Hi, I run the club's combat robot nights, and we want our own antweight drum spinner: two driven wheels and a spinning drum across the front, driven by radio. It's for members who can drive but haven't built one, so I'd like the first one in their hands this season and about five a year after that. Aim for £200 of parts per robot. Wrecked parts come out of the same pot, so whatever breaks most should be cheap.

The class limits are 220 g and a 100 mm cube, measured with the weapon's safety lock fitted. The lock has to hold the weapon mechanically while the robot is carried and switched on. Power must be cut from outside with the lid on, a light must show that it's live, and everything must stop if the radio drops out. A match lasts three minutes. Our chargers and spare packs are all 7.4 V, and I'd like the draw kept to about 30 W so that small packs survive.

It should drive at 1 m/s or better and keep driving when it's been flipped. The teeth should reach 20 m/s or more within a second of the throttle, and they should meet the opponent before the body does. It'll get knocked about: allow for 100 N on the sides and the back. I'd also like it to survive a full-speed hit on something as tough as itself. If something has to give, make it a part we can swap at the pit table in ten minutes with hand tools.

The designer's answer:

**What the cube leaves for the drum**

The 100 mm cube and the 220 g decide most of this robot. Everything has to sit in line: pack, wheel motors, electronics, front wall, drum. I place things from the rear face, with x forward and z up from the underside. The tub is 54.5 mm long, 75 wide and 41 high. The drum axis is at x 75.5, and teeth sweeping 39 mm across bring the length to 95 mm. The wheels stand outside the tub and make the width 96 mm.

The drum motor could sit in the tub and drive by belt. But between the wheel motors' saddles, which end at x 38.3, and the drum's speed controller, which starts at x 45.8, only 7.5 mm is free. An 18 mm motor there adds over 10 mm and breaks the cube. The gap between the two wheel motors goes to the board's plugs and the leads. So the motor goes inside the drum, in space that is empty anyway.

The robot must drive on either face, so the tyres have to stand out at both. They are 45 mm across, against 43.75 mm from underside to lid screw heads. A 40 mm tyre would leave the belly on the floor. Upright, the robot rests on its tyres and on the lower front corners of the two cheeks that carry the drum. Inverted, it rests on the tyres and the front lid screws.

**How fast, and how many teeth**

A 1404 outrunner of 2,750 rpm per volt would run to 20,350 rpm on 7.4 V. I cap it at 12,500 rpm, which gives 1,309 rad/s × 19.5 mm = 25.5 m/s at the tips. The teeth clear the floor by about 1 mm, and I estimate that they spring out 0.4 mm at this speed. That growth rises with speed squared, so uncapped it would be about 1 mm and they would touch.

With two teeth, a tooth passes 417 times a second. At 1.2 m/s the opponent can enter 2.9 mm between passes, and the teeth stand 5.5 mm above the barrel. A single tooth would allow a deeper bite, but needs a counterweight.

The turning parts weigh about 30 g at a radius of gyration of 11.1 mm, so 3.7e-6 kg m², holding 3.2 J. The controller limits the motor to 2.3 A, which is 8 mN m. Spin-up then takes 3.7e-6 × 1,309 / 0.008 = 0.6 s, or about 0.9 s with drag. At 3.5 A it would take about 0.5 s, but if both wheels stalled meanwhile, the robot would draw 5.2 A, or 38 W. Twice the torque would be a mistake anyway. If the driver reverses the drum while inverted, the reaction pushes the nose down, and the centre of mass is only about 8.5 mm behind the front lid screws. 1.9 N × 8.5 mm makes about 16 mN m the tipping point.

**Keeping the hits out of the motor**

I estimate 700 N for a full bite on an equally springy opponent, so about 350 N at each end of the drum. If the motor carried its end, that force would act 5 mm beyond the outer motor bearing. 350 × 5 / 0.785 mm³ is 2,200 MPa in a 2 mm spindle, which bends it at once. So the drum has two bearings of its own, and the motor only turns it.

At the right, a 6802 (15 × 24 × 5, static rating 1,250 N) is pressed into the drum and runs on the journal of an aluminium mount, turned and milled from 6061. The motor sits in the journal's end. The mount's flange slides into a fork on the right cheek, so the fork takes the force of a hit, and three M2 screws take its tilting moment. At the left, a steel bush glued into the drum takes a 4 mm shoulder screw, which runs in an F624 in the left cheek. A flat aluminium bar on the motor's bell floats with 0.3 mm of play in slots of the drum and passes on torque alone.

The drum is PA12, sintered lying down so that its two bars run along the layers. It holds about 14 cm³. The same shape in aluminium would weigh some 24 g more and take the robot to the class limit, at a higher price per spare. Two windows of 18 × 59.5 mm save weight and draw air through the motor. The price is strength: I estimate that the bars yield at about 450 N. So the drum is the part that gives, which the brief allows if the ten-minute swap works.

**Tub, wheels and wiring**

At five a year nothing pays for a mould. The tub with its cheeks is one ABS print, floor down, so that blows on the cheeks run along the layers. A 100 N side knock at the drum axis acts 21 mm from the tub. Counting only the cheek's plain 4 mm over 41 mm height, that is 2,100 / 109 = 19 MPa, or 21 at the right, where the leads' groove thins it. Printed ABS carries about 30 along its layers. The rear wall is 3 mm.

Each wheel is driven by an N20 gearmotor, 50:1, turning 500 rpm at 7.4 V. A wheel carries about 0.7 N. At a friction of 0.8 it slips at 0.56 N × 22.5 mm = 13 mN m, and the motor is rated for 15. The gearmotor lies in a saddle under a printed clamp, whose lip stops a side blow from driving it inward. The wheels are printed too, with three rubber rings each as tyres. A set screw holds the wheel on the shaft. It slants inward by 18 degrees, so a straight key reaches it from below with the tyres on.

The pack is a two-cell 300 mAh, standing along the rear wall between foam pads. 30 W for three minutes is 4.05 A × 0.05 h = 0.2 Ah, two thirds of it. A 33 × 44 mm board under the wheel motors carries the fuse, the pack's cut-off, regulators, wheel drivers and the processor, which stops all three motors on loss of signal. A hex key turns the power switch through an opening in the right side, where the light also shows. The drum motor's leads leave through a slot in the mount, run in a covered groove of the right cheek and cross the front wall. No cable crosses a moving joint.

**Building it and mending it**

Board, gearmotors, clamps, switch, controller and receiver go in from above. The drum is built on the bench with its motor and balanced there, then slides in between the cheeks from the front. Three screws at the right and one at the left hold it. The leads drop into their groove with the plug on. Wheels, pack and lid follow. To change a drum, the lid comes off to free the leads, then those four screws. An aluminium pin through the left cheek into the end of a tooth locks the drum, and an O-ring keeps the pin in.

**Against the brief**

- Cube: met, at 95 × 99.5 × 45 mm with the lock pin in. Only 0.5 mm is left across the width, so each robot gets measured.
- 220 g: I budgeted 175 g, and the parts add up to about 195 g. To be weighed.
- Drive speed: met at 7.4 V, with 1.2 m/s. With the pack down to 6.6 V it is 1.05 m/s before the drag of the nose on the floor, so that is to be tested.
- Driving inverted: met with fresh tyres. They stand only 0.35 mm above the lid screws' heads, so worn rings must be changed. The weapon is poorer then: it strikes downward, or reversed with the ramps of its teeth.
- Tooth speed and spin-up: met, at 25.5 m/s in about 0.9 s. The 20 m/s asked for takes 0.47 s before drag.
- First contact: met head-on, where the teeth lead the cheeks by 6.5 mm. At a steep angle a cheek can touch first, and the club has yet to say whether that will do.
- 30 W: met at 7.4 V. Spin-up alone takes 2.3 × 7.4 = 17 W. With 1.7 A for both wheels, if they stall meanwhile, that makes 4 A, or 30 W. A full pack at 8.4 V makes it 4.3 A, or 36 W, so the processor must then hold the wheels back during spin-up.
- Three minutes: to be tested. The sum above leaves a third of the pack. Whether the club's own packs fit the 46 × 13 mm bay is to be asked.
- 100 N knocks: met beside the drum axis by the sum above. At the tip of a cheek's nose the lever is 34 mm and the same section sees 31 MPa, which is too much unless the raised panels help: that is to be worked out, then tested. So is the slotted rear wall. The wheels stand 1.5 mm outside the cheeks, and 100 N at a rim puts 2,100 / 2.65 = 790 MPa in the 3 mm shaft. That bends it: missed, until the tub has a stop close behind each rim.
- Surviving a full-speed hit: missed. Bites above about 450 N bend the drum and can crack it. A 700 N bite at the left end of a tooth also puts about 670 N on the F624, which is rated at 490. That can dent its races, and a stronger bearing would take a larger seat out of the cheek's nose. So each spare drum comes with a new F624, which goes into the cheek once the old one has been pressed out inward.
- Ten-minute swap: to be tested, with the F624 changed too and the new one's grip in the cheek checked, and only with a spare drum that already has its own motor, mount, right bearing and axle bush fitted. The right bearing is pressed in and the driving bar is too long to pass through it, so moving the motor across is bench work.
- Lock, outside switch and light: met. The motor presses on the pin with only 0.6 N. Radio failsafe: to be tested in a closed box.
- £200: not costed. The stock motors, printed tub and nylon drum serve it. The spare drum breaks most and should be cheap, but brings its own motor, mount and bearings, so both must be priced before release.
- First robot this season: not shown. Delivery times for the board and the drum must be asked.

One choice can cost the driver a fight. A lithium pack run flat can catch fire at its next charge, so the board disconnects the pack at 6 V, 3 V per cell, and keeps it off, although a robot that dies in a fight has lost it. A voltage detector turns off a transistor behind the fuse. The detector is itself fed through that transistor, so everything stays off until the power switch is opened and closed again, which gives a starting pulse. Down to 6 V the board reports the voltage to the transmitter, so the driver is warned. The light can go out while the drum still coasts, so nobody reaches in before the drum stands still and the switch is open. The cut-off is to be tested on each board, with a bench supply turned down past 6 V.

design.py (build123d, millimetres) builds the pieces and their assembly, and ends with product, the parts list, where each made piece names the folder of its shop programs. Its other words: bodies: what moves as one, the first standing still; joins: how the copies of a body hold; joints: a tree, each at 0 in the pose drawn; holds_by: the pair that keeps a setting, or hand, or load; loose: taken away before the rest moves; rolls: how it runs on the floor; cables: drawn only; order: each copy with the way it comes from, and how far; show: about six seconds of the product at work; along: threaded on before the wire is fixed; in_place: wound, tied or threaded where it sits; yearly: how many are made in a year; spec: the ratings, loads, sizes and flows of such a product; drives: what moves each axis; tools: tool points with their payload. Part 1 of 2:

FILE: design.py
"""Antweight combat robot: a printed tub on two wheels, with a hollow drum spinning between its cheeks."""

import math
from collections import namedtuple

from build123d import *


# Places on the robot are measured from the rear face and the underside of the tub; x is forward, y is left.
SIDES = (-1, 1)  # right, left

# Tub
TUB_L, TUB_W, TUB_H = 54.5, 75, 41
TUB_CORNER = 2
WALL, REAR_WALL, FLOOR = 2, 3, 1.6
THIN_WALL = 1  # the lips of the slots and openings
INNER_Y = TUB_W / 2 - WALL
VENT_CENTRE_Z, VENT_W = -44, 2.4
VENTS = ((81.3, 59), (75.8, 42))  # outer radius and span of the arched slots
PORT_X, PORT_EDGE, PORT_L, PORT_H = 4, 3, 7, 9  # triangular openings
SILL_DROP, PORT_RIM = 2.8, 1.5  # behind those lips

# Axes
WHEEL_X, WHEEL_Z, TRACK = 27, 21.6, 87
DRUM_X, DRUM_Z = 75.5, TUB_H / 2

# Cheeks
CHEEK_Y, CHEEK_T, CHEEK_EDGE = 40.5, 4, 0.5
NOSE_R, BROW_R = 13, 5
BROW_ANGLE, CHIN_ANGLE = 20, 45
WELL_X, WELL_CORNER = 52, 10  # the wheel wells; the front wall stands on the same plane
PANEL_T, PANEL_INSETS = 1, (2, 3)
PANEL_Y = CHEEK_Y + CHEEK_T + PANEL_T * len(PANEL_INSETS)
BROW_X = DRUM_X + (NOSE_R - (TUB_H - DRUM_Z) * math.cos(math.radians(BROW_ANGLE))) / math.sin(math.radians(BROW_ANGLE))
CHIN_X = DRUM_X + (NOSE_R - DRUM_Z * math.cos(math.radians(CHIN_ANGLE))) / math.sin(math.radians(CHIN_ANGLE))

# Lid
LID_T, LID_EDGE = 2.4, 1.6
EAR_X, EAR_Y, EAR_REAR_CORNER, EAR_FRONT_CORNER = 44, 43.5, 2.5, 2
LIP_W, LIP_H = 1.6, 1.2  # locates the lid in the tub
LID_SCREWS = [(x, side * y) for x, y in ((6.2, 31.3), (48.5, 39.8)) for side in SIDES]
LID_HEAD_D, LID_HEAD_RIM, LID_SCREW_L, SLOT_W, SLOT_DEPTH = 5.6, 0.35, 6, 0.8, 0.85
BOSS_L, BOSS_W, BOSS_H, BOSS_R = 10, 8, 3.6, 3  # rear screw bosses

# Drum, measured along its axis from the left end
DRUM_Y, DRUM_L, DRUM_D, DRUM_BORE, DRUM_EDGE = 39.5, 77.5, 28, 24, 0.6
END_WALL, END_FILLET = 3, 4
TOOTH_R, TOOTH_LAND, TOOTH_RAMP = 19.5, 9, 34  # tip radius; degrees behind the striking face
DRUM_ANGLE, DRUM_RPM = -5, 12500  # at this speed the teeth spring out by 0.4 of their 0.95 to the floor
WINDOW_FROM, WINDOW_L, WINDOW_W, WINDOW_R, WINDOW_EDGE = 8, 59.5, 18, 6, 0.6
BORE_END, BELL_ROOM_D = 68.5, 20  # the ring that carries the right bearing
DOG_RIB_W, DOG_GRIP = 11, 2.2  # slotted ribs inside the bars, which take the drive dog

# Wheels
WHEEL_D, WHEEL_W, WHEEL_EDGE = 42, 9, 0.4
RING_SEAT, RING_CORD, RINGS = 40, 2.5, 3
TYRE_R = RING_SEAT / 2 + RING_CORD
FACE_GROOVE_R, FACE_GROOVE_W, FACE_GROOVE_DEPTH = 19, 1.2, 0.8
CENTRE_D, CENTRE_DEPTH = 6.2, 0.6
RIDGE_D = 41.2  # between the rings
DISC_T, RIM_BORE, HUB_D, HUB_L, RIB_W, RIB_H, RIBS = 2.2, 36, 8, 9.8, 1.2, 4.8, 6  # inner side
LOCK_W, LOCK_R, LOCK_Z, LOCK_SLANT = 9, 8, 5.3, 18  # the hub's set screw slants inward, so that it and its key pass rim and tyre
SET_SCREW_L, LOCK_NUT_FROM = 6, 2.9  # from the screw's point
KEY_WAY_W, BACKING_W, BACKING_T, BACKING_Z = 2.6, 5, 1.5, 7  # the key's groove in the side wall, and the block behind it

# Fits and fasteners
PLAY, END_PLAY, GLUE_GAP, LEAD_IN = 0.3, 0.1, 0.25, 0.3
PRESS, PUSH_PLAY, SLIP_PLAY, SHAFT_PLAY = 0.04, 0.2, 0.1, 0.02  # on the diameter
NUT_FLATS, NUT_T = 5.5, 2.4  # M3
M2_D, M2_PITCH, M2_CLOSE, M2_CLEAR, M3_CLEAR = 2, 0.4, 2.2, 2.4, 3.4
M2_INSERT_D, M3_INSERT_D, INSERT_L, M2_DEPTH, M3_DEPTH = 3, 4, 3, 4.4, 3.8  # heat-set inserts, and room for the screws' tips

# N20 gearmotors, standing on their 10 mm side in saddles
N20_H, N20_W, N20_GEARBOX_L, N20_L, N20_PLATE = 12, 10, 9, 24, 0.8
N20_BOSS_D, N20_SHAFT_D, N20_FLAT, N20_SHAFT_L, N20_HOLES = 4, 3, 2.5, 10, 9
N20_TAG_X, N20_TAG_L, N20_WALL_HOLE = 4, 1.5, 5
SADDLE_L, SADDLE_W, SADDLE_Z, ARCH_W, ARCH_H = 22.6, 12, 25, 13, 11.6
CLAMP_TOP, CLAMP_GAP, CLAMP_R, CLAMP_SCREW_X = 3, 0.6, 2, 8.2
SADDLE_Y = INNER_Y - SADDLE_W / 2
CLAMP_Z = WHEEL_Z + N20_H / 2 + CLAMP_TOP
CLAMP_SCREWS = [(WHEEL_X + end * CLAMP_SCREW_X, side * SADDLE_Y) for side in SIDES for end in SIDES]

# The trough on each clamp holds one of the pack's plugs just under the lid
TROUGH_Y, TROUGH_Z, TROUGH_L, TROUGH_W, TROUGH_DEPTH = 18.2, 30, 16.4, 6, 4  # middle and floor of its pocket
TROUGH_WALL, TROUGH_FLOOR, TROUGH_SLOT_W = 1.2, 1.6, 3

# 1404 outrunner, measured from its mounting face: four M2 on a 9 mm circle below, a T-mount of two M2 5 mm apart on top
MOTOR_L, BELL_D, BELL_FROM, BELL_WALL, BELL_TOP, BELL_EDGE = 12, 18, 3.2, 0.7, 1.4, 1
BASE_D, BASE_T, BASE_PCD, BASE_ARM_W, TUBE_D, TUBE_FROM, TUBE_TO = 13, 2.5, 9, 3.6, 6.6, 1.2, 9.4
STACK_D, STACK_FROM, STACK_L, SLOTS, POLES = 14, 4.6, 4, 9, 12
SPINDLE_D, STUB_D, STUB_L, BELL_VENT_R, BELL_VENT_D = 2, 1.5, 2, 5.5, 3
T_MOUNT_PITCH, T_MOUNT_D, T_MOUNT_T = 5, 7.4, 2.5
MOTOR_BEARING_D, MOTOR_BEARING_W = 5, 2.3  # 682ZZ

# The drum runs in two bearings of its own; the motor only turns it, through a dog that floats in its slots
Bearing = namedtuple("Bearing", "bore d width inner_d rim flange_d flange_t")
RIGHT_BEARING = Bearing(15, 24, 5, 17.9, 0.9, 0, 0)  # 6802ZZ, static rating 1250 N
LEFT_BEARING = Bearing(4, 13, 5, 6.9, 1, 15, 1)  # F624ZZ, static rating 490 N
SEAT_UNDER, BEARING_PRESS = 0.1, 0.06  # the cheek's seat is drawn as printed, and reamed to leave this interference
DRUM_PRESS = 0.1  # the drum's seat sinters small and is bored to this interference, which outlasts the motor's warmth
RELIEF_D, RELIEF_DEPTH = 22.4, 0.5  # so that the drum's shoulder touches the outer ring alone
DOG_L, DOG_W, DOG_T, DOG_R, DOG_PILOT_D = 23, 5, 3, 1, 1.6

# Motor mount, measured from the right cheek's inner face: flange, shoulder, and a journal with the motor's base in its end
MOUNT_PCD, MOUNT_SINK_D, MOUNT_GRIP = 12, 4.4, 2.8
MOUNT_D, MOUNT_FLATS, MOUNT_T, SHOULDER_D, MOUNT_EDGE = 20, 18, 1.5, 17, 0.3
MOUNT_THREAD_L, MOUNT_DRILL_L, BASE_SINK_D, BASE_SINK_L = 3.8, 4.4, 3.2, 0.9
LEAD_ANGLE, LEAD_R, LEAD_SLOT_R, LEAD_SLOT_W = 165, 5.9, 6.5, 4  # the leads leave rearward, under the bearing
JOURNAL_FROM = CHEEK_Y + DRUM_Y - DRUM_L
MOUNT_L = JOURNAL_FROM + RIGHT_BEARING.width
MOTOR_SEAT = MOUNT_L - BASE_T
BASE_ANGLES = [45 + 90 * k - LEAD_ANGLE for k in range(4)]  # the first lies too near a screw of the cheek, and stays empty
FORK_R, FORK_REAR, FORK_FRONT, FORK_ENTRY, LEDGE_Z = 11.2, 7, 5, 0.8, 19.5  # the fork on the cheek that takes the flange

# The motor's leads lie in a groove of the right cheek, under a cover, and cross the front wall in a slanted slot
GROOVE_DEPTH, GROOVE_W, GROOVE_X, GROOVE_Z, RIBBON_PITCH = 1.5, 4.8, 62.2, 35.3, 1.25
CROSSING_X, CROSSING_ANGLE, CROSSING_W, CROSSING_MOUTH, GUSSET = 54.8, 120, 1.8, 3, 1.8
COVER_T, COVER_TOP, COVER_R, COVER_LAND, WING_Z, TONGUE_Z, TONGUE_L = 1.4, 38.8, 7.2, 0.4, 31.5, 37.4, 5
GROOVE_Y = -CHEEK_Y - GROOVE_DEPTH / 2

# Axle bush, measured from the drum's left end, and the shoulder screw that goes into it through the left bearing
AXLE_D, AXLE_PITCH, AXLE_THREAD_L, AXLE_SHOULDER_L, AXLE_SOCKET_L = 3, 0.5, 4, 10, 3.5
COLLAR_D, COLLAR_L, HEX_FACE_D = 6.5, 1.1, 5.6
BUSH_DISC_D, BUSH_DISC_T, BUSH_NOSE_D, TURNED_EDGE = 20, 1.2, 6, 0.2
BUSH_NOSE_L = CHEEK_Y - DRUM_Y - PLAY  # leaves the drum its end float
BUSH_L = END_WALL + COLLAR_L + NUT_T

# Lock pin: through the left cheek into the end of a tooth; an O-ring keeps it in
PIN_R, PIN_ANGLE, PIN_SEAT_D, PIN_SEAT_L = 14, -12.5, 2.8, 4  # its seats in the drum, behind the striking faces
PIN_NOSE_D, PIN_NOSE_L, PIN_D, PIN_NECK_D, PIN_NECK_L, PIN_HEAD_D, PIN_HEAD_T = 2.5, 4.5, 4, 5, 3.5, 8, 1.5
PIN_RING_D, PIN_RING_CORD, PIN_GROOVE_W = 2.5, 1, 1.5
PIN_SHANK_L = PANEL_Y - CHEEK_Y
PIN_GROOVE_Z = PIN_NOSE_L + PIN_SHANK_L / 2

# Battery bay
BATTERY_T, BATTERY_L, BATTERY_H = 12, 45, 17
PAD_T, PAD_R, BAY_T, BAY_L, BAY_RIB, BAY_Z = 2, 1, 13, 46, 1.6, 10
BLOCK_T, BLOCK_L, BLOCK_R, BLOCK_SQUEEZE = 8, 36, 2, 2
BATTERY_X, BATTERY_Z = REAR_WALL + BAY_T / 2, FLOOR + PAD_T
BLOCK_H = TUB_H - BATTERY_Z - BATTERY_H + BLOCK_SQUEEZE

# Drive board; its sockets are placed from its centre. Only the two wheel motors share a kind of plug
BOARD_X, BOARD_Z, BOARD_L, BOARD_W, BOARD_T, BOARD_R = 35, 6, 33, 44, 1.6, 2
BOARD_HOLES, BOARD_HOLE_D, POST_D = [(end * 13, side * 19) for side in SIDES for end in SIDES], 2.2, 6.2
Series = namedtuple("Series", "pitch end width offset height depth grip hole")
PH, XH = Series(2, 1.95, 4.5, -0.55, 6, 4.8, 2, 0.75), Series(2.5, 2.45, 5.75, -0.5, 7, 5.5, 2.8, 0.95)  # JST PH and XH
VH, ZH = Series(3.96, 1.95, 8.5, -0.55, 9.4, 6.2, 7.1, 1.7), Series(1.5, 1.5, 3.5, -0.45, 4.5, 3.3, 1, 0.7)  # JST VH and ZH
MICRO_FIT, PEG_D, PEG_X, PEG_Y = Series(3, 3.3, 5.8, -0.4, 9.9, 7, 7.7, 1), 1.3, 6, 1.96  # Molex Micro-Fit 3.0; its latch faces away from the controller
Socket = namedtuple("Socket", "series poles x y angle")
SOCKETS = {"inlet": Socket(VH, 2, 5, -5, 180), "controller": Socket(MICRO_FIT, 3, 6, 8, -90), "light": Socket(ZH, 2, 7.2, -12, 0),
           "right motor": Socket(PH, 2, -7.9, -3.5, 90), "left motor": Socket(PH, 2, -6.9, 3.5, -90), "receiver": Socket(PH, 4, 4, 18.8, 0)}
BALANCE_POLES = 3
XT_PITCH, XT_L, XT_W, XT_H, XT_DEPTH, XT_GRIP, XT_CUP = 5, 10.2, 5.2, 10, 6.5, 6, 2  # AMASS XT30
MR_PITCH, MR_L, MR_DEPTH, MR_GRIP = 3.5, 11.4, 5, 6  # AMASS MR30
SHROUD = 0.6  # wall of the sockets

# Controller and receiver, each on foam tape
TAPE_T, TAPE_SIZE = 1, 10
ESC_L, ESC_H, ESC_T, ESC_Y = 22, 13, 5.2, -1
RADIO_W, RADIO_H, RADIO_T, RADIO_X, RADIO_Z = 11, 16, 3.5, 45.5, 22
ESC_X, RADIO_Y = WELL_X - TAPE_T - ESC_T / 2, INNER_Y - TAPE_T - RADIO_T / 2

# Screw switch behind the upper right opening; the power light's lens stands out through that opening's lower corner
SWITCH_SIZE, SWITCH_H, SWITCH_Z, SWITCH_TAG = 12, 5, 32.2, 2
SWITCH_KEY_X, SWITCH_HOLE_X, SWITCH_HOLE_Y = -3.4, 3.3, 3.2  # from its centre
SWITCH_X, SWITCH_Y = 9.6, -29
SWITCH_SCREWS = [(SWITCH_X + SWITCH_HOLE_X, SWITCH_Y + side * SWITCH_HOLE_Y) for side in SIDES]
LIGHT_X, LIGHT_Y, LIGHT_Z, LIGHT_D, LIGHT_LENS_L = 5, THIN_WALL - TUB_W / 2, 31.8, 1.8, 1.6
LIGHT_BASE, LIGHT_PITCH, LIGHT_LEG_L = (3.3, 2.4, 1.4), 2.5, 3

# Wiring: diameters, and the heights at which the leads cross the tub
POWER_WIRE, PHASE_WIRE, THIN_WIRE, BEND = 1.6, 1.2, 0.8, 3.2  # 20, 22 and 28 AWG; bend radius in diameters
BATTERY_LEAD_Z, BALANCE_RUN_Z, LIGHT_RUN_Z, ESC_RUN_Z, RADIO_RUN_Z = 16, 22, 11.5, 35, 33
POLE_COLOURS = ("black", "red", "yellow", "white")  # pole 0 of a plug is its minus; the controller's plug has it last

# The M2 inserts lie under the clamps, the switch and the board.
M2_SEATS = [*((x, y, SADDLE_Z) for x, y in CLAMP_SCREWS), *((x, y, SWITCH_Z) for x, y in SWITCH_SCREWS), *((BOARD_X + x, y, BOARD_Z) for x, y in BOARD_HOLES)]

# The robot stands on its tyres and leans forward onto the chins of its cheeks.
PITCH = math.degrees(math.asin(TYRE_R / math.hypot(CHIN_X - WHEEL_X, WHEEL_Z)) - math.atan2(WHEEL_Z, CHIN_X - WHEEL_X))
POSE = Pos(0, 0, TYRE_R) * Rot(0, PITCH, 0) * Pos(-WHEEL_X, 0, -WHEEL_Z)

ON_BASE = (Align.CENTER, Align.CENTER, Align.MIN)
HANGING = (Align.CENTER, Align.CENTER, Align.MAX)


def polar(radius, angle, x=0, y=0):
    return x + radius * math.cos(math.radians(angle)), y + radius * math.sin(math.radians(angle))


def across(x, y, z, side):
    """A plane on a cross axis of the robot, its normal pointing to that side."""
    return Plane((x, y, z), x_dir=(1, 0, 0), z_dir=(0, side, 0))


def tub_outline():
    y = TUB_W / 2
    with BuildSketch() as outline:
        Polygon((0, TUB_CORNER - y), (TUB_CORNER, -y), (TUB_L, -y), (TUB_L, y), (TUB_CORNER, y), (0, y - TUB_CORNER), align=None)
    return outline.sketch


def well_corners():
    return (WELL_X - WELL_CORNER, TUB_H), (WELL_X, TUB_H - WELL_CORNER), (WELL_X, WELL_CORNER), (WELL_X - WELL_CORNER, 0)


def cheek_outline(inset=0):
    upper, lower = polar(NOSE_R, 90 - BROW_ANGLE, DRUM_X, DRUM_Z), polar(NOSE_R, CHIN_ANGLE - 90, DRUM_X, DRUM_Z)
    with BuildSketch() as outline:
        with BuildLine():
            Polyline(upper, (BROW_X, TUB_H), *well_corners(), (CHIN_X, 0), lower)
            RadiusArc(lower, upper, -NOSE_R)
        make_face()
        fillet(outline.vertices().sort_by_distance((BROW_X, TUB_H))[0], BROW_R)
        if inset:
            offset(amount=-inset, kind=Kind.INTERSECTION)
    return outline.sketch


def can_outline(play=0):
    """Section of the N20's can, its flats toward x."""
    with BuildSketch() as outline:
        Circle((N20_H + play) / 2)
        Rectangle(N20_W + play, 2 * N20_H, mode=Mode.INTERSECT)
    return outline.sketch


def shaft_outline(play=0):
    """Section of the N20's D-shaft, its flat toward +y."""
    with BuildSketch() as outline:
        Circle((N20_SHAFT_D + play) / 2)
        with Locations((0, N20_FLAT - (N20_SHAFT_D - play) / 2)):
            Rectangle(N20_SHAFT_D, N20_SHAFT_D, align=(Align.CENTER, Align.MIN), mode=Mode.SUBTRACT)
    return outline.sketch


def port_outlines():
    low, high = PORT_EDGE, TUB_H - PORT_EDGE
    with BuildSketch() as outlines:
        Polygon((PORT_X, low), (PORT_X + PORT_L, low), (PORT_X, low + PORT_H), align=None)
        Polygon((PORT_X, high), (PORT_X, high - PORT_H), (PORT_X + PORT_L, high), align=None)
    return outlines.sketch


def vent_cutter(radius, span):
    """An arched slot; behind its lip the sill slopes down into the tub"""
    sill = radius - VENT_W
    with BuildPart() as cutter:
        with BuildSketch(Plane.XZ):
            with Locations((0, VENT_CENTRE_Z)):
                Polygon((0, sill), (THIN_WALL, sill), (REAR_WALL, sill - SILL_DROP), (REAR_WALL, radius), (0, radius), align=None)
        revolve(axis=Axis((0, 0, VENT_CENTRE_Z), (1, 0, 0)))
        Box(2 * TUB_L, span, TUB_H, align=ON_BASE, mode=Mode.INTERSECT)
    return cutter.part


def flange_outline(play=0):
    """The motor mount's flange, its flats toward y."""
    with BuildSketch() as outline:
        Circle((MOUNT_D + play) / 2)
        Rectangle(2 * MOUNT_D, MOUNT_FLATS + play, mode=Mode.INTERSECT)
    return outline.sketch


def groove_corners(shift=0):
    """The way of the motor's leads on the right cheek, as (x, z); shift moves it to the inside of its first bend."""
    start = polar(shift, LEAD_ANGLE - 90, *polar(LEAD_R, LEAD_ANGLE, DRUM_X, DRUM_Z))
    x, z = GROOVE_X + shift, GROOVE_Z + shift
    return start, (x, start[1] + (x - start[0]) * math.tan(math.radians(LEAD_ANGLE))), (x, z), (CROSSING_X, z)


def crossing_outline(length, play=0):
    """Plan of the slot through the front wall."""
    with BuildSketch() as outline:
        with Locations((CROSSING_X, GROOVE_Y)):
            Rectangle(length, CROSSING_W - play, CROSSING_ANGLE, align=(Align.MIN, Align.CENTER))
        with Locations((0, -CHEEK_Y)):
            Rectangle(2 * DRUM_X, TUB_W, align=Align.MIN, mode=Mode.INTERSECT)
    return outline.sketch


def cover_section():
    """The lead cover's blade as (y, z); its bevelled foot wedges it against the cheek."""
    foot = LEDGE_Z - COVER_T + COVER_LAND
    with BuildSketch() as section:
        with Locations((-CHEEK_Y, 0)):
            Polygon((0, foot), (COVER_LAND, foot), (COVER_T, LEDGE_Z), (COVER_T, COVER_TOP), (0, COVER_TOP), align=None)
    return section.sketch


def make_chassis():
    saddle_x = WHEEL_X - SADDLE_L / 2
    with BuildPart() as chassis:
        # Tub, front bulkhead and cheeks with their raised panels
        extrude(tub_outline(), TUB_H)
        with BuildSketch(Plane.XZ):
            Polygon(*well_corners(), (TUB_L, 0), (TUB_L, TUB_H), align=None)
        extrude(amount=CHEEK_Y, both=True)
        for side in SIDES:
            outer = side * (CHEEK_Y + CHEEK_T)
            extrude(Plane.XZ.offset(-outer) * cheek_outline(), CHEEK_T, dir=(0, -side, 0))
            rim = chassis.edges().filter_by_position(Axis.Y, outer - 0.01, outer + 0.01)
            chamfer([e for e in rim if e.center().X > WELL_X + 1], CHEEK_EDGE)
            for step, inset in enumerate(PANEL_INSETS, 1):
                extrude(Plane.XZ.offset(-outer) * cheek_outline(inset), step * PANEL_T, dir=(0, side, 0))
        with Locations((REAR_WALL, 0, FLOOR)):
            Box(WELL_X - REAR_WALL, 2 * INNER_Y, TUB_H, align=(Align.MIN, Align.CENTER, Align.MIN), mode=Mode.SUBTRACT)

        # Arched slots in the rear wall, triangular openings in the sides
        for radius, span in VENTS:
            add(vent_cutter(radius, span), mode=Mode.SUBTRACT)
        extrude(Plane.XZ * port_outlines(), TUB_W, both=True, mode=Mode.SUBTRACT)
        # A narrow rebate inside each opening leaves its lip
        with BuildSketch(Plane.XZ):
            add(port_outlines())
            offset(amount=PORT_RIM)
            with Locations((REAR_WALL, FLOOR)):
                Rectangle(TUB_L, TUB_H - BOSS_H - FLOOR, align=Align.MIN, mode=Mode.INTERSECT)
        extrude(amount=TUB_W / 2 - THIN_WALL, both=True, mode=Mode.SUBTRACT)

        # Rear bosses for the lid screws
        with BuildSketch(Plane.XY.offset(TUB_H)) as bosses:
            with Locations(*[(REAR_WALL, side * (INNER_Y - BOSS_W / 2)) for side in SIDES]):
                Rectangle(BOSS_L - REAR_WALL, BOSS_W, align=(Align.MIN, Align.CENTER))
            fillet([v for v in bosses.vertices().group_by(Axis.X)[-1] if abs(v.Y) < INNER_Y - BOSS_R], BOSS_R)
        extrude(amount=-BOSS_H)

        # Saddles: the gearbox lies on the bed of a channel, its boss in the wall
        for side in SIDES:
            with BuildSketch(Plane.XZ.offset(-side * SADDLE_Y)) as saddle:
                with Locations((WHEEL_X, FLOOR)):
                    Rectangle(SADDLE_L, SADDLE_Z - FLOOR, align=(Align.CENTER, Align.MIN))
                    half = ARCH_W / 2
                    Polygon((-half, 0), (half, 0), (half, ARCH_H - half), (0, ARCH_H), (-half, ARCH_H - half), align=None, mode=Mode.SUBTRACT)
                with Locations((WHEEL_X, WHEEL_Z)):
                    Rectangle(N20_W + PLAY, N20_H, mode=Mode.SUBTRACT)
                chamfer(saddle.vertices().group_by(Axis.Y)[-1].sort_by(Axis.X)[1:3], LEAD_IN)
            extrude(amount=SADDLE_W / 2, both=True)
            with Locations(across(WHEEL_X, side * INNER_Y, WHEEL_Z, -side)):
                CounterSinkHole(N20_WALL_HOLE / 2, N20_WALL_HOLE / 2 + LEAD_IN, WALL, 90)

        # A groove under each axle lets a key reach the wheel's set screw from below
        with Locations(*[(WHEEL_X, side * INNER_Y, FLOOR) for side in SIDES]):
            Box(BACKING_W, 2 * BACKING_T, BACKING_Z - FLOOR, align=ON_BASE)
        with Locations(*[at * Pos(0, KEY_WAY_W / 2) for at in LOCKS_AT]):
            Box(KEY_WAY_W, 2 * KEY_WAY_W, WHEEL_D, align=ON_BASE, mode=Mode.SUBTRACT)

        # Battery bay, the switch's shelf and the board's posts
        with BuildSketch(Plane.XY.offset(FLOOR)):
            with Locations((REAR_WALL, 0)):
                Rectangle(BAY_T + BAY_RIB, BAY_L + 2 * BAY_RIB, align=(Align.MIN, Align.CENTER))
                Rectangle(BAY_T, BAY_L, align=(Align.MIN, Align.CENTER), mode=Mode.SUBTRACT)
        extrude(amount=BAY_Z - FLOOR)
        bay_rim = chassis.edges().filter_by_position(Axis.Z, BAY_Z - 0.01, BAY_Z + 0.01).filter_by(Axis.Y)
        chamfer(bay_rim.sort_by_distance((BATTERY_X + BATTERY_T / 2, 0, BAY_Z))[0], LEAD_IN)
        with BuildSketch(Plane.XZ.offset(INNER_Y)):
            Polygon((saddle_x, SWITCH_Z), (SWITCH_X, SWITCH_Z), (SWITCH_X, SADDLE_Z), (saddle_x, SADDLE_Z - saddle_x + SWITCH_X), align=None)
        extrude(amount=INNER_Y + SWITCH_Y + SWITCH_SIZE / 2, dir=(0, 1, 0))
        with Locations(*[(BOARD_X + x, y, FLOOR) for x, y in BOARD_HOLES]):
            Cylinder(POST_D / 2, BOARD_Z - FLOOR, align=ON_BASE)

        # Holes for the heat-set inserts
        with Locations(*[(x, y, TUB_H) for x, y in LID_SCREWS]):
            CounterSinkHole(M3_INSERT_D / 2, M3_INSERT_D / 2 + LEAD_IN, INSERT_L, 90)
            Hole(M3_CLEAR / 2, M3_DEPTH)
        with Locations(*[(x, y, TUB_H) for x, y in LID_SCREWS if x < BOSS_L]):
            Hole(M3_CLEAR / 2, BOSS_H)
        with Locations(*M2_SEATS):
            CounterSinkHole(M2_INSERT_D / 2, M2_INSERT_D / 2 + LEAD_IN, INSERT_L, 90)
            Cylinder(M2_CLEAR / 2, M2_DEPTH, align=HANGING, mode=Mode.SUBTRACT)

        # Right cheek: the motor mount's screws
        with Locations(across(DRUM_X, -PANEL_Y, DRUM_Z, -1)):
            with PolarLocations(MOUNT_PCD / 2, 3):
                CounterBoreHole(M2_CLEAR / 2, MOUNT_SINK_D / 2, PANEL_Y - CHEEK_Y - MOUNT_GRIP, PANEL_Y - CHEEK_Y)
        # A fork, open to the front, locates and clocks the mount's flange, and takes the hits off its screws
        with BuildSketch(Plane.XZ.offset(CHEEK_Y)):
            with Locations((DRUM_X, DRUM_Z)):
                Circle(FORK_R)
            with Locations((DRUM_X - FORK_REAR, 0)):
                Rectangle(FORK_REAR + FORK_FRONT, TUB_H, align=Align.MIN, mode=Mode.INTERSECT)
            with Locations((TUB_L, 0)):
                Rectangle(DRUM_X + FORK_FRONT - TUB_L, LEDGE_Z, align=Align.MIN)
            add(cheek_outline(), mode=Mode.INTERSECT)
            with Locations((DRUM_X, DRUM_Z)):
                add(flange_outline(PUSH_PLAY), mode=Mode.SUBTRACT)
                jaw, mouth = (MOUNT_FLATS + PUSH_PLAY) / 2, FORK_FRONT - FORK_ENTRY
                Polygon((0, -jaw), (mouth, -jaw), (FORK_FRONT, -jaw - FORK_ENTRY), (FORK_FRONT, jaw + FORK_ENTRY), (mouth, jaw), (0, jaw), align=None, mode=Mode.SUBTRACT)
        extrude(amount=MOUNT_T, dir=(0, 1, 0))
        # The leads' groove and slot; a gusset shuts the corner below them, and a notch in the ledge takes the cover's foot
        with BuildSketch(Plane.XZ.offset(CHEEK_Y)):
            with BuildLine():
                FilletPolyline(*groove_corners()[:-1], (CROSSING_X - GROOVE_DEPTH, GROOVE_Z), radius=BEND * PHASE_WIRE)
            trace(line_width=GROOVE_W)
        extrude(amount=GROOVE_DEPTH, dir=(0, -1, 0), mode=Mode.SUBTRACT)
        with BuildSketch(Plane.XY.offset(LEDGE_Z)):
            Polygon((TUB_L, -CHEEK_Y), (TUB_L + GUSSET, -CHEEK_Y), (TUB_L, GUSSET - CHEEK_Y), align=None)
        extrude(amount=GROOVE_Z - GROOVE_W / 2 - LEDGE_Z)
        with BuildSketch(Plane.XY.offset(GROOVE_Z - GROOVE_W / 2)):
            add(crossing_outline(2 * TONGUE_L))
            with Locations((TUB_L, -CHEEK_Y)):
                Rectangle(THIN_WALL, CROSSING_MOUTH, align=(Align.MAX, Align.MIN))
        extrude(amount=TUB_H, mode=Mode.SUBTRACT)
        extrude(Plane.YZ.offset(TUB_L + GUSSET) * cover_section(), DRUM_X - MOUNT_D / 2 - TUB_L - GUSSET + PLAY, dir=(1, 0, 0), mode=Mode.SUBTRACT)

        # Left cheek: the bearing's seat, with a recess for its flange, and the lock pin's hole
        with Locations(across(DRUM_X, CHEEK_Y, DRUM_Z, -1)):
            CounterBoreHole((LEFT_BEARING.d - SEAT_UNDER) / 2, LEFT_BEARING.flange_d / 2 + 2 * PLAY, LEFT_BEARING.flange_t, PANEL_Y - CHEEK_Y)
            with Locations((0, 0, -LEFT_BEARING.flange_t)):
                Cone(LEFT_BEARING.d / 2 - LEAD_IN, LEFT_BEARING.d / 2 + LEAD_IN, 2 * LEAD_IN, align=HANGING, mode=Mode.SUBTRACT)
        with Locations(across(PIN_X, PANEL_Y, PIN_Z, 1)):
            CounterSinkHole(PIN_D / 2, PIN_D / 2 + LEAD_IN, PIN_SHANK_L, 90)
    return chassis.part


def make_lid():
    with BuildPart() as lid:
        extrude(tub_outline(), LID_T)
        chamfer(lid.edges().group_by(Axis.Z)[-1].sort_by(Axis.X)[:-1], LID_EDGE)
        with BuildSketch() as ears:
            with Locations((EAR_X, 0)):
                Rectangle(TUB_L - EAR_X, 2 * EAR_Y, align=(Align.MIN, Align.CENTER))
            chamfer(ears.vertices().group_by(Axis.X)[0], EAR_REAR_CORNER)
            chamfer(ears.vertices().group_by(Axis.X)[-1], EAR_FRONT_CORNER)
        extrude(amount=LID_T)
        with BuildSketch(Plane.XZ):
            Polygon((TUB_L, LID_T - LID_EDGE), (TUB_L, LID_T), (TUB_L - LID_EDGE, LID_T), align=None)
        extrude(amount=EAR_Y, both=True, mode=Mode.SUBTRACT)
        # The lip backs all four walls, and stops short of the bosses
        with BuildSketch():
            with Locations((BOSS_L + PLAY, 0)):
                Rectangle(WELL_X - BOSS_L - 2 * PLAY, 2 * (INNER_Y - PLAY), align=(Align.MIN, Align.CENTER))
                Rectangle(WELL_X - BOSS_L - 2 * PLAY - LIP_W, 2 * (INNER_Y - PLAY - LIP_W), align=(Align.MIN, Align.CENTER), mode=Mode.SUBTRACT)
            with Locations((REAR_WALL + PLAY, 0)):
                Rectangle(LIP_W, 2 * (INNER_Y - BOSS_W - PLAY), align=(Align.MIN, Align.CENTER))
        extrude(amount=-LIP_H)
        chamfer(lid.edges().group_by(Axis.Z)[0], PLAY)
        with Locations(*[(x, y, LID_T) for x, y in LID_SCREWS]):
            CounterSinkHole(M3_CLEAR / 2, LID_HEAD_D / 2, counter_sink_angle=90)
    return lid.part


def make_drum():
    window_to = WINDOW_FROM + WINDOW_L
    ribs_from = DRUM_Y + CHEEK_Y - MOTOR_SEAT - MOTOR_L - DOG_GRIP
    with BuildPart() as drum:
        # Barrel with two teeth: a radial striking face, a land and a ramp behind it
        with BuildSketch():
            Circle(DRUM_D / 2)
            with PolarLocations(0, 2):
                Polygon((0, 0), polar(DRUM_D / 2, -TOOTH_RAMP), polar(TOOTH_R, -TOOTH_LAND), (TOOTH_R, 0), align=None)
        extrude(amount=DRUM_L)
        ends = drum.edges().group_by(Axis.Z)
        chamfer(ends[0] + ends[-1], DRUM_EDGE)
        # Hollow and windows
        with BuildSketch(Plane.XZ) as hollow:
            with Locations((0, END_WALL)):
                Rectangle(DRUM_BORE / 2, BORE_END - END_WALL, align=Align.MIN)
            fillet(hollow.vertices().group_by(Axis.X)[-1].sort_by(Axis.Y)[0], END_FILLET)
        revolve(axis=Axis.Z, mode=Mode.SUBTRACT)
        with BuildSketch(Plane.XZ):
            with Locations((0, WINDOW_FROM + WINDOW_L / 2)):
                RectangleRounded(WINDOW_W, WINDOW_L, WINDOW_R)
        extrude(amount=DRUM_D, both=True, mode=Mode.SUBTRACT)
        barrel = drum.faces().filter_by(GeomType.CYLINDER).sort_by(SortBy.AREA)[-4:]
        rims = ShapeList(edge for face in barrel for edge in face.edges())
        rims = rims.filter_by_position(Axis.X, -WINDOW_W / 2 - 0.01, WINDOW_W / 2 + 0.01).filter_by_position(Axis.Z, WINDOW_FROM - 0.01, window_to + 0.01)
        fillet(rims, WINDOW_EDGE)
        # Motor end: ribs with slots for the dog and room for the bell.
        # The windows act as a fan, and draw air through the mount's slot, the windings and the bell's vents
        with BuildSketch(Plane.XY.offset(ribs_from)):
            Circle(DRUM_D / 2 - WINDOW_EDGE)
            Rectangle(DRUM_D, DOG_RIB_W, mode=Mode.INTERSECT)
        extrude(amount=BORE_END - ribs_from)
        with BuildSketch(Plane.XY.offset(ribs_from)):
            RectangleRounded(DOG_L + 2 * PLAY, DOG_W + 2 * PLAY, DOG_R + PLAY)
            Circle(BELL_ROOM_D / 2)
        extrude(amount=DRUM_L - RIGHT_BEARING.width - ribs_from, mode=Mode.SUBTRACT)
        # The seat is open to the end face, where the bearing's rim shows
        with Locations((0, 0, DRUM_L)):
            CounterSinkHole((RIGHT_BEARING.d - DRUM_PRESS) / 2, RIGHT_BEARING.d / 2 + LEAD_IN, RIGHT_BEARING.width, 90)
            Hole(RELIEF_D / 2, RIGHT_BEARING.width + RELIEF_DEPTH)
        # Left end: the seat of the axle bush, and two of the lock pin
        with Locations(Rot(180, 0, 0)):
            CounterBoreHole(COLLAR_D / 2, (BUSH_DISC_D + GLUE_GAP) / 2, BUSH_DISC_T, END_WALL)
            with Locations((0, 0, -BUSH_DISC_T)):
                Cone(COLLAR_D / 2, COLLAR_D / 2 + LEAD_IN, LEAD_IN, align=HANGING, mode=Mode.SUBTRACT)
            with PolarLocations(PIN_R, 2, -PIN_ANGLE):
                CounterSinkHole(PIN_SEAT_D / 2, PIN_SEAT_D / 2 + LEAD_IN, PIN_SEAT_L, 90)
    return drum.part


def make_wheel():
    """The outer face lies on z = 0."""
    bore_floor = TRACK / 2 + WHEEL_W / 2 - INNER_Y - N20_SHAFT_L
    with BuildPart() as wheel:
        with BuildSketch(Plane.XZ) as section:
            Rectangle(WHEEL_D / 2, WHEEL_W, align=Align.MIN)
            chamfer(section.vertices().group_by(Axis.X)[-1], WHEEL_EDGE)
            with Locations((RIDGE_D / 2, WHEEL_W / 2)):
                Rectangle(RING_CORD, (RINGS - 1) * RING_CORD, align=(Align.MIN, Align.CENTER), mode=Mode.SUBTRACT)
            with Locations((TYRE_R - RING_CORD / 2, WHEEL_W / 2)):
                with GridLocations(0, RING_CORD, 1, RINGS):
                    Circle(RING_CORD / 2, mode=Mode.SUBTRACT)
            with Locations((0, DISC_T)):
                Rectangle(RIM_BORE / 2, WHEEL_W, align=Align.MIN, mode=Mode.SUBTRACT)
            with Locations((FACE_GROOVE_R - FACE_GROOVE_W, 0)):
                Rectangle(FACE_GROOVE_W, FACE_GROOVE_DEPTH, align=Align.MIN, mode=Mode.SUBTRACT)
            Rectangle(HUB_D / 2, HUB_L, align=Align.MIN)
            Rectangle(CENTRE_D / 2, CENTRE_DEPTH, align=Align.MIN, mode=Mode.SUBTRACT)
        revolve(axis=Axis.Z)
        with Locations((0, 0, DISC_T)):
            with PolarLocations(0, RIBS // 2):
                Box(RIM_BORE + RIB_W, RIB_W, RIB_H, align=ON_BASE)
        with Locations((0, 0, DISC_T)):
            Box(LOCK_W, LOCK_R, HUB_L - DISC_T, align=(Align.CENTER, Align.MIN, Align.MIN))
        # D-bore, pushed onto the N20's shaft until that meets its floor
        extrude(Plane.XY.offset(bore_floor) * shaft_outline(PUSH_PLAY), HUB_L, mode=Mode.SUBTRACT)
        chamfer(wheel.faces().sort_by(Axis.Z)[-1].inner_wires()[0].edges(), LEAD_IN)
        # A set screw in a captive nut bears on the shaft's flat
        with BuildSketch(Plane(LOCK_AT).offset(LOCK_NUT_FROM - PLAY)):
            RegularPolygon((NUT_FLATS + PLAY) / 2, 6, major_radius=False, rotation=30)
            Rectangle(NUT_FLATS + PLAY, HUB_L, align=(Align.CENTER, Align.MAX))
        extrude(amount=NUT_T + PLAY, mode=Mode.SUBTRACT)
        with Locations(LOCK_AT * Pos(0, 0, -LEAD_IN)):
            Cylinder(M3_CLEAR / 2, LOCK_R + LEAD_IN, align=ON_BASE, mode=Mode.SUBTRACT)
    return wheel.part


def make_motor_clamp():
    """The origin is on the motor's axis; the wall lies toward +y."""
    foot, top = SADDLE_Z + CLAMP_GAP - WHEEL_Z, CLAMP_Z - WHEEL_Z
    gearbox_end = SADDLE_W / 2 - N20_GEARBOX_L - END_PLAY
    bed, rim = TROUGH_Z - WHEEL_Z, TROUGH_Z + TROUGH_DEPTH - WHEEL_Z
    far, near = (TROUGH_Y - SADDLE_Y + end * (TROUGH_L / 2 + TROUGH_WALL) for end in SIDES)
    with BuildPart() as clamp:
        with BuildSketch(Plane.XY.offset(foot)):
            RectangleRounded(SADDLE_L - 2 * PLAY, SADDLE_W - 2 * PLAY, CLAMP_R)
        extrude(amount=top - foot)
        chamfer(clamp.edges().group_by(Axis.Z)[-1], LEAD_IN)
        # The trough reaches inward over the can; its plug stands 6 mm proud, to be pinched and lifted out
        with BuildSketch(Plane.YZ):
            Polygon((far, bed - TROUGH_FLOOR), (near + rim - top, bed - TROUGH_FLOOR), (near + rim - top, top), (near, rim), (far, rim), align=None)
        extrude(amount=TROUGH_W / 2 + TROUGH_WALL, both=True)
        with Locations((0, TROUGH_Y - SADDLE_Y, bed)):
            Box(TROUGH_W, TROUGH_L, TROUGH_DEPTH, align=ON_BASE, mode=Mode.SUBTRACT)
            with Locations((0, 0, TROUGH_WALL)):
                Box(TROUGH_SLOT_W, 2 * TROUGH_L, TROUGH_DEPTH, align=ON_BASE, mode=Mode.SUBTRACT)
        # The channel bears on the gearbox; behind it a lip follows the can and stops the gearbox's corners
        with Locations((0, gearbox_end, 0)):
            Box(N20_W + PLAY, SADDLE_W, N20_H, align=(Align.CENTER, Align.MIN, Align.CENTER), mode=Mode.SUBTRACT)
        extrude(Plane.XZ.offset(-gearbox_end) * can_outline(PLAY), SADDLE_W, mode=Mode.SUBTRACT)
        with Locations(*[(end * CLAMP_SCREW_X, 0, top) for end in SIDES]):
            Hole(M2_CLEAR / 2)
    return clamp.part


def make_motor_mount():
    """The face that lies on the cheek is z = 0. Hits go from the bearing through the journal and the flange into the fork."""
    pocket_r = (BASE_D + SLIP_PLAY) / 2
    with BuildPart() as mount:
        extrude(flange_outline(), MOUNT_T)
        Cylinder(SHOULDER_D / 2, JOURNAL_FROM, align=ON_BASE)
        Cylinder((RIGHT_BEARING.bore - SHAFT_PLAY) / 2, MOUNT_L, align=ON_BASE)
        chamfer(mount.edges().group_by(Axis.Z)[-1], MOUNT_EDGE)
        with Locations((0, 0, MOUNT_L)):
            Hole(pocket_r, BASE_T)
            Cone(pocket_r, pocket_r + TURNED_EDGE, TURNED_EDGE, align=HANGING, mode=Mode.SUBTRACT)
        # Three tapped holes for the cheek's screws, and three sunk ones for the motor's
        with PolarLocations(MOUNT_PCD / 2, 3):
            Cylinder(M2_D / 2, MOUNT_THREAD_L, align=ON_BASE, mode=Mode.SUBTRACT)
            Cylinder((M2_D - M2_PITCH) / 2, MOUNT_DRILL_L, align=ON_BASE, mode=Mode.SUBTRACT)
        with Locations(*[Pos(*polar(BASE_PCD / 2, angle)) * Rot(180, 0, 0) for angle in BASE_ANGLES[1:]]):
            CounterBoreHole(M2_CLOSE / 2, BASE_SINK_D / 2, BASE_SINK_L, MOTOR_SEAT)
        # The leads are laid into an open slot, so their plug stays on
        with BuildSketch():
            SlotCenterPoint(polar(MOUNT_D / 2, -LEAD_ANGLE), polar(LEAD_SLOT_R, -LEAD_ANGLE), LEAD_SLOT_W)
        extrude(amount=MOUNT_L, mode=Mode.SUBTRACT)
    return mount.part


def make_drive_dog():
    with BuildPart() as dog:
        with BuildSketch():
            RectangleRounded(DOG_L, DOG_W, DOG_R)
        extrude(amount=DOG_T)
        Hole(DOG_PILOT_D / 2)
        with GridLocations(T_MOUNT_PITCH, 0, 2, 1):
            Hole(M2_CLOSE / 2)
    return dog.part


def make_axle_bush():
    """The drum's left end is z = 0. The axle screw's shoulder seats in the socket, and its thread comes out of the hexagon."""
    with BuildPart() as bush:
        Cylinder(BUSH_NOSE_D / 2, BUSH_NOSE_L, align=HANGING)
        Cylinder(BUSH_DISC_D / 2, BUSH_DISC_T, align=ON_BASE)
        Cylinder((COLLAR_D - 2 * SHAFT_PLAY) / 2, END_WALL + COLLAR_L, align=ON_BASE)
        with BuildSketch():
            RegularPolygon(NUT_FLATS / 2, 6, major_radius=False)
        extrude(amount=BUSH_L)
        with BuildSketch(Plane.XZ):
            with Locations((HEX_FACE_D / 2, BUSH_L)):
                Polygon((0, 0), (1, -1), (1, 0), align=None)
        revolve(axis=Axis.Z, mode=Mode.SUBTRACT)
        Hole(AXLE_D / 2)
        with Locations(Pos(0, 0, -BUSH_NOSE_L) * Rot(180, 0, 0)):
            CounterSinkHole(LEFT_BEARING.bore / 2, LEFT_BEARING.bore / 2 + LEAD_IN, BUSH_NOSE_L + AXLE_SOCKET_L, 90)
    return bush.part


def pin_profile():
    """The lock pin as (diameter, z), from its point."""
    shank_d, neck, head = PIN_D - SLIP_PLAY, PIN_NOSE_L + PIN_SHANK_L, PIN_NOSE_L + PIN_SHANK_L + PIN_NECK_L
    return [(PIN_NOSE_D - 2 * LEAD_IN, 0), (PIN_NOSE_D, LEAD_IN), (PIN_NOSE_D, PIN_NOSE_L), (shank_d - 2 * LEAD_IN, PIN_NOSE_L), (shank_d, PIN_NOSE_L + LEAD_IN),
            (shank_d, neck), (PIN_NECK_D, neck), (PIN_NECK_D, head), (PIN_HEAD_D - 2 * LEAD_IN, head), (PIN_HEAD_D, head + LEAD_IN), (PIN_HEAD_D, head + PIN_HEAD_T)]


def make_lock_pin():
    profile = [(diameter / 2, z) for diameter, z in pin_profile()]
    with BuildPart() as pin:
        with BuildSketch(Plane.XZ):
            Polygon((0, 0), *profile, (0, profile[-1][1]), align=None)
            with Locations((PIN_RING_D / 2, PIN_GROOVE_Z)):
                Rectangle(PIN_D, PIN_GROOVE_W, align=(Align.MIN, Align.CENTER), mode=Mode.SUBTRACT)
        revolve(axis=Axis.Z)
    return pin.part


def make_lead_cover():
    """Drawn where it sits. It drops in over the leads, its tongue in their slot, and the lid keeps it down."""
    rear, front, wall = TUB_L + GUSSET + END_PLAY, DRUM_X - MOUNT_D / 2 - PLAY, TUB_L + END_PLAY
    with BuildPart() as cover:
        extrude(Plane.YZ.offset(rear) * cover_section(), front - rear, dir=(1, 0, 0))
        fillet(cover.edges().filter_by(Axis.Y).group_by(Axis.Z)[-1].sort_by(Axis.X)[-1], COVER_R)
        # The wing crosses the corner to the front wall
        with BuildSketch(Plane.XY.offset(WING_Z)):
            with Locations((wall, -CHEEK_Y)):
                Polygon((GUSSET, 0), (GUSSET + COVER_T, 0), (GUSSET + COVER_T, COVER_T / 2), (0, GUSSET + 1.5 * COVER_T), (0, GUSSET), align=None)
        extrude(amount=COVER_TOP - WING_Z)
        with BuildSketch(Plane.XY.offset(TONGUE_Z)):
            add(crossing_outline(TONGUE_L, PLAY))
            Polygon((wall, -CHEEK_Y), (rear, -CHEEK_Y), (wall, GUSSET - CHEEK_Y), align=None)
        extrude(amount=COVER_TOP - TONGUE_Z)
        extrude(Plane.XY.offset(TONGUE_Z) * crossing_outline(TONGUE_L, PLAY), TUB_H - END_PLAY - TONGUE_Z, dir=(0, 0, 1))
    return cover.part


def make_battery_pad():
    with BuildPart() as pad:
        with BuildSketch():
            RectangleRounded(BATTERY_T, BATTERY_L, PAD_R)
        extrude(amount=PAD_T)
    return pad.part


def make_battery_block():
    with BuildPart() as block:
        with BuildSketch():
            RectangleRounded(BLOCK_L, BLOCK_H, BLOCK_R)
        extrude(amount=BLOCK_T)
    return block.part


def pins(socket):
    """Where the pins of a socket lie on the board."""
    return [polar((k - (socket.poles - 1) / 2) * socket.series.pitch, socket.angle, socket.x, socket.y) for k in range(socket.poles)]


def make_drive_board():
    pegged = SOCKETS["controller"]
    with BuildPart() as board:
        with BuildSketch():
            RectangleRounded(BOARD_L, BOARD_W, BOARD_R)
        extrude(amount=BOARD_T)
        with Locations(*BOARD_HOLES):
            Hole(BOARD_HOLE_D / 2)
        for socket in SOCKETS.values():
            with Locations(*pins(socket)):
                Hole(socket.series.hole / 2)
        with Locations(Location((pegged.x, pegged.y, 0), pegged.angle)):
            with Locations(*[(end * PEG_X, PEG_Y) for end in SIDES]):
                Hole(PEG_D / 2)
    return board.part


# Bought parts


def make_ring(seat, cord):
    with BuildPart() as ring:
        Torus((seat + cord) / 2, cord / 2)
    return ring.part


def make_gearbox():
    """The N20's open brass gearbox; its face lies on z = 0."""
    with BuildPart() as gearbox:
        with Locations(*[(0, 0, -k * (N20_GEARBOX_L - N20_PLATE) / 2) for k in range(3)]):
            Box(N20_W, N20_H, N20_PLATE, align=HANGING)
        with Locations((3.6, 4.6), (-3.6, -4.6)):
            Cylinder(1, N20_GEARBOX_L, align=HANGING)
        with Locations((-2.6, 3.6), (2.6, -3.6)):
            Cylinder(0.5, N20_GEARBOX_L, align=HANGING)
            with Locations((0, 0, -2.6), (0, 0, -5.4), (0, 0, -6.8)):
                Cylinder(2.2, 0.9, align=HANGING)
        Cylinder(N20_BOSS_D / 2, 0.7, align=ON_BASE)
        Hole(N20_SHAFT_D / 2 + 0.02, N20_GEARBOX_L / 2 + N20_PLATE / 2)
        with GridLocations(0, N20_HOLES, 1, 2):
            Hole(0.8, N20_PLATE)
    return gearbox.part


def make_gearmotor_can():
    with BuildPart() as can:
        extrude(Plane.XY.offset(-N20_L) * can_outline(), N20_L - N20_GEARBOX_L)
        chamfer(can.edges().group_by(Axis.Z)[0], 0.3)
        with Locations((0, 0, -N20_L)):
            Cylinder(2.5, 1.2, align=HANGING)
            with GridLocations(0, 2 * N20_TAG_X, 1, 2):
                Box(1.5, 0.4, N20_TAG_L, align=HANGING)
    return can.part


def make_gearmotor_shaft():
    with BuildPart() as shaft:
        Cylinder(N20_SHAFT_D / 2, N20_GEARBOX_L / 2 + N20_PLATE / 2, align=HANGING)
        Cylinder(N20_SHAFT_D / 2, 2, align=ON_BASE)
        extrude(shaft_outline(), N20_SHAFT_L)
        with Locations((0, 0, -N20_PLATE - 0.05)):
            Cylinder(3.4, 1.2, align=HANGING)  # output gear
        with Locations((0, 0, 0.75)):
            Cylinder(1.9, 0.4, align=ON_BASE)  # retaining ring
    return shaft.part


def make_motor_base():
    with BuildPart() as base:
        with BuildSketch():
            with PolarLocations(0, 4, BASE_ANGLES[0]):
                Rectangle(BASE_D, BASE_ARM_W, align=(Align.MIN, Align.CENTER))
            Circle(BASE_D / 2, mode=Mode.INTERSECT)
        extrude(amount=BASE_T)
        Cylinder(TUBE_D / 2, TUBE_TO, align=ON_BASE)
        with Locations((0, 0, TUBE_TO)):
            CounterBoreHole(MOTOR_BEARING_D / 2 - 0.4, MOTOR_BEARING_D / 2, MOTOR_BEARING_W)
        Cylinder(MOTOR_BEARING_D / 2, TUBE_FROM + MOTOR_BEARING_W, align=ON_BASE, mode=Mode.SUBTRACT)
        with PolarLocations(BASE_PCD / 2, 4, BASE_ANGLES[0]):
            Hole(M2_D / 2)
    return base.part


def stack_outline():
    with BuildSketch() as outline:
        Circle(STACK_D / 2)
        Circle(STACK_D / 2 - 0.5, mode=Mode.SUBTRACT)
        with PolarLocations(STACK_D / 2, SLOTS, 180 / SLOTS):
            Rectangle(2, 1.2, mode=Mode.SUBTRACT)
        Circle(TUBE_D / 2 + 0.9)
        with PolarLocations(0, SLOTS):
            Rectangle(STACK_D / 2 - 0.2, 1.1, align=(Align.MIN, Align.CENTER))
        Circle(TUBE_D / 2, mode=Mode.SUBTRACT)
    return Plane.XY.offset(STACK_FROM) * outline.sketch


def make_motor_stator():
    with BuildPart() as stator:
        extrude(stack_outline(), STACK_L)
    return stator.part


def make_motor_windings():
    with BuildPart() as windings:
        with Locations((0, 0, STACK_FROM + STACK_L / 2)):
            with PolarLocations(5.3, SLOTS):
                Box(1.9, 2.8, STACK_L + 2)
        fillet([e for e in windings.edges() if abs(e.length - 1.9) < 0.01], 0.9)
        with Locations((0, 0, STACK_FROM - 0.9)):
            Torus(4.9, 0.35)  # links between the coils
        extrude(stack_outline(), STACK_L, mode=Mode.SUBTRACT)
    return windings.part

def make_motor_bell():
    inner = BELL_D / 2 - BELL_WALL
    with BuildPart() as bell:
        with Locations((0, 0, BELL_FROM)):
            Cylinder(BELL_D / 2, MOTOR_L - BELL_FROM, align=ON_BASE)
            Cylinder(inner, MOTOR_L - BELL_FROM - BELL_TOP, align=ON_BASE, mode=Mode.SUBTRACT)
        chamfer(bell.edges().group_by(Axis.Z)[-1], BELL_EDGE)
        with Locations((0, 0, STACK_FROM + STACK_L / 2)):
            with PolarLocations(STACK_D / 2 + 0.2, POLES):
                Box(1.2, 3, STACK_L + 1, align=(Align.MIN, Align.CENTER, Align.CENTER))  # magnets
        with Locations((0, 0, MOTOR_L)):
            Cylinder(T_MOUNT_D / 2, T_MOUNT_T, align=HANGING)
            Cylinder(1.4, MOTOR_L - TUBE_TO - 0.05, align=HANGING)
            Cylinder(STUB_D / 2, STUB_L, align=ON_BASE)
            with PolarLocations(BELL_VENT_R, 6, 30):
                Hole(BELL_VENT_D / 2, BELL_TOP)
            with GridLocations(T_MOUNT_PITCH, 0, 2, 1):
                Hole(M2_D / 2, T_MOUNT_T)
        with Locations((0, 0, TUBE_FROM - 0.05)):
            Cylinder(SPINDLE_D / 2 - 0.02, MOTOR_L - TUBE_FROM, align=ON_BASE)
            Cylinder(1.6, 0.6, align=HANGING)  # circlip
    return bell.part


def make_motor_bearing():
    with BuildPart() as bearing:
        Cylinder(MOTOR_BEARING_D / 2, MOTOR_BEARING_W, align=ON_BASE)
        Hole(SPINDLE_D / 2)
    return bearing.part


def make_bearing_outer(bearing):
    """Outer ring with its balls and shields; a flange lies on z = 0."""
    with BuildPart() as ring:
        Cylinder(bearing.d / 2, bearing.width, align=ON_BASE)
        if bearing.flange_t:
            Cylinder(bearing.flange_d / 2, bearing.flange_t, align=ON_BASE)
        chamfer(ring.edges().group_by(Axis.Z)[-1], 0.2)
        Hole(bearing.inner_d / 2 + 0.03)
        with Locations((0, 0, 0), (0, 0, bearing.width)):
            Cylinder(bearing.d / 2 - bearing.rim, 0.4, mode=Mode.SUBTRACT)
    return ring.part


def make_bearing_inner(bearing):
    with BuildPart() as ring:
        Cylinder(bearing.inner_d / 2, bearing.width, align=ON_BASE)
        Hole(bearing.bore / 2)
    return ring.part


def make_lid_screw():
    """ISO 2009 M3; the origin is where the cone ends, level with the lid."""
    with BuildPart() as screw:
        Cylinder(LID_HEAD_D / 2, LID_HEAD_RIM, align=ON_BASE)
        Cone(1.5, LID_HEAD_D / 2, LID_HEAD_D / 2 - 1.5, align=HANGING)
        Cylinder(1.5, LID_SCREW_L - LID_HEAD_RIM, align=HANGING)
        chamfer(screw.edges().group_by(Axis.Z)[0], 0.3)
        with Locations((0, 0, LID_HEAD_RIM)):
            Box(LID_HEAD_D, SLOT_W, SLOT_DEPTH, align=HANGING, mode=Mode.SUBTRACT)
    return screw.part


def make_cap_screw(length):
    """ISO 4762 M2"""
    with BuildPart() as screw:
        Cylinder(1.9, 2, align=ON_BASE)
        Cylinder(1, length, align=HANGING)
        chamfer(screw.edges().group_by(Axis.Z)[0] + screw.edges().group_by(Axis.Z)[-1], 0.2)
        with BuildSketch(Plane.XY.offset(2)):
            RegularPolygon(0.75, 6, major_radius=False)
        extrude(amount=-1.1, mode=Mode.SUBTRACT)
    return screw.part


def make_pan_screw(length):
    """ISO 7045 M2"""
    with BuildPart() as screw:
        Cylinder(2, 1.6, align=ON_BASE)
        fillet(screw.edges().group_by(Axis.Z)[-1], 0.85)
        Cylinder(1, length, align=HANGING)
        chamfer(screw.edges().group_by(Axis.Z)[0], 0.2)
        with Locations((0, 0, 1.6)):
            with PolarLocations(0, 2, angular_range=180):
                Box(2, 0.5, 1, align=HANGING, mode=Mode.SUBTRACT)
    return screw.part


def make_base_screw():
    """JCIS 10-70 no. 0 pan head M2x6"""
    with BuildPart() as screw:
        Cylinder(1.5, 0.6, align=ON_BASE)
        fillet(screw.edges().group_by(Axis.Z)[-1], 0.3)
        Cylinder(1, 6, align=HANGING)
        chamfer(screw.edges().group_by(Axis.Z)[0], 0.2)
        with Locations((0, 0, 0.6)):
            with PolarLocations(0, 2, angular_range=180):
                Box(1.6, 0.4, 0.7, align=HANGING, mode=Mode.SUBTRACT)
    return screw.part


def make_axle_screw():
    """Low-head shoulder screw"""
    with BuildPart() as screw:
        Cylinder(3, 1.3, align=ON_BASE)
        Cylinder((LEFT_BEARING.bore - SHAFT_PLAY) / 2, AXLE_SHOULDER_L, align=HANGING)
        Cylinder(AXLE_D / 2, AXLE_SHOULDER_L + AXLE_THREAD_L, align=HANGING)
        chamfer(screw.edges().group_by(Axis.Z)[0] + screw.edges().group_by(Axis.Z)[-1], 0.3)
        with BuildSketch(Plane.XY.offset(1.3)):
            RegularPolygon(1, 6, major_radius=False)
        extrude(amount=-1.8, mode=Mode.SUBTRACT)
    return screw.part


def make_nut():
    """ISO 4032 M3"""
    with BuildPart() as nut:
        Cylinder(3.15, NUT_T, align=ON_BASE)
        chamfer(nut.edges().filter_by(GeomType.CIRCLE), 0.35)
        with BuildSketch():
            RegularPolygon(NUT_FLATS / 2, 6, major_radius=False)
        extrude(amount=NUT_T, mode=Mode.INTERSECT)
        Hole(1.5)
    return nut.part


def make_set_screw():
    """ISO 4027 M3, cone point"""
    with BuildPart() as screw:
        Cylinder(1.5, SET_SCREW_L, align=HANGING)
        chamfer(screw.edges().group_by(Axis.Z)[0], 1.35)
        with BuildSketch():
            RegularPolygon(0.75, 6, major_radius=False)
        extrude(amount=-2, mode=Mode.SUBTRACT)
    return screw.part


def make_insert(thread, diameter):
    with BuildPart() as insert:
        Cylinder(diameter / 2, INSERT_L, align=HANGING)
        Hole(thread / 2)
    return insert.part


def make_battery():
    with BuildPart() as battery:
        Box(BATTERY_T, BATTERY_L, BATTERY_H, align=ON_BASE)
        fillet(battery.edges(), 1.2)
    return battery.part


def keyed_outline(length, inset=0):
    """Section of the XT30 and MR30 plugs: one end is bevelled, so that they go in one way only."""
    with BuildSketch() as outline:
        Rectangle(length - 2 * inset, XT_W - 2 * inset)
        chamfer(outline.vertices().group_by(Axis.X)[0], 1.4 - inset / 2)
    return outline.sketch


def make_power_socket():
    with BuildPart() as socket:
        extrude(keyed_outline(XT_L), XT_H)
        extrude(Plane.XY.offset(XT_H) * keyed_outline(XT_L, SHROUD), -XT_DEPTH, mode=Mode.SUBTRACT)
        with GridLocations(XT_PITCH, 0, 2, 1):
            Cylinder(1.3, XT_CUP, align=HANGING)
    return socket.part


def make_keyed_plug(length, depth, grip, poles, pitch):
    """The shoulder that meets the socket lies on z = 0."""
    with BuildPart() as plug:
        extrude(keyed_outline(length), grip)
        extrude(keyed_outline(length, SHROUD - PRESS / 2), PLAY - depth)
        chamfer(plug.edges().group_by(Axis.Z)[0], 0.3)
        with Locations((0, 0, grip)):
            with GridLocations(pitch, 0, poles, 1):
                Cylinder(1.3, XT_CUP, align=ON_BASE)
    return plug.part


def make_power_plug():
    return make_keyed_plug(XT_L, XT_DEPTH, XT_GRIP, 2, XT_PITCH)


def make_motor_plug():
    return make_keyed_plug(MR_L, MR_DEPTH, MR_GRIP - XT_CUP, 3, MR_PITCH)


def housing_outline(series, poles, inset=0):
    """Section of a socket, or with inset of its plug, which has a key on one side. Latches are left off"""
    with BuildSketch() as outline:
        with Locations((0, series.offset)):
            Rectangle((poles - 1) * series.pitch + 2 * (series.end - inset), series.width - 2 * inset)
            Rectangle(series.pitch / 2, series.width / 2, align=(Align.CENTER, Align.MIN))
    return outline.sketch


def make_socket(series, poles):
    with BuildPart() as socket:
        extrude(housing_outline(series, poles), series.height)
        extrude(Plane.XY.offset(series.height) * housing_outline(series, poles, SHROUD), -series.depth, mode=Mode.SUBTRACT)
        with GridLocations(series.pitch, 0, poles, 1):
            Cylinder(series.hole / 2 - 0.05, BOARD_T + 1.2, align=HANGING)
    return socket.part
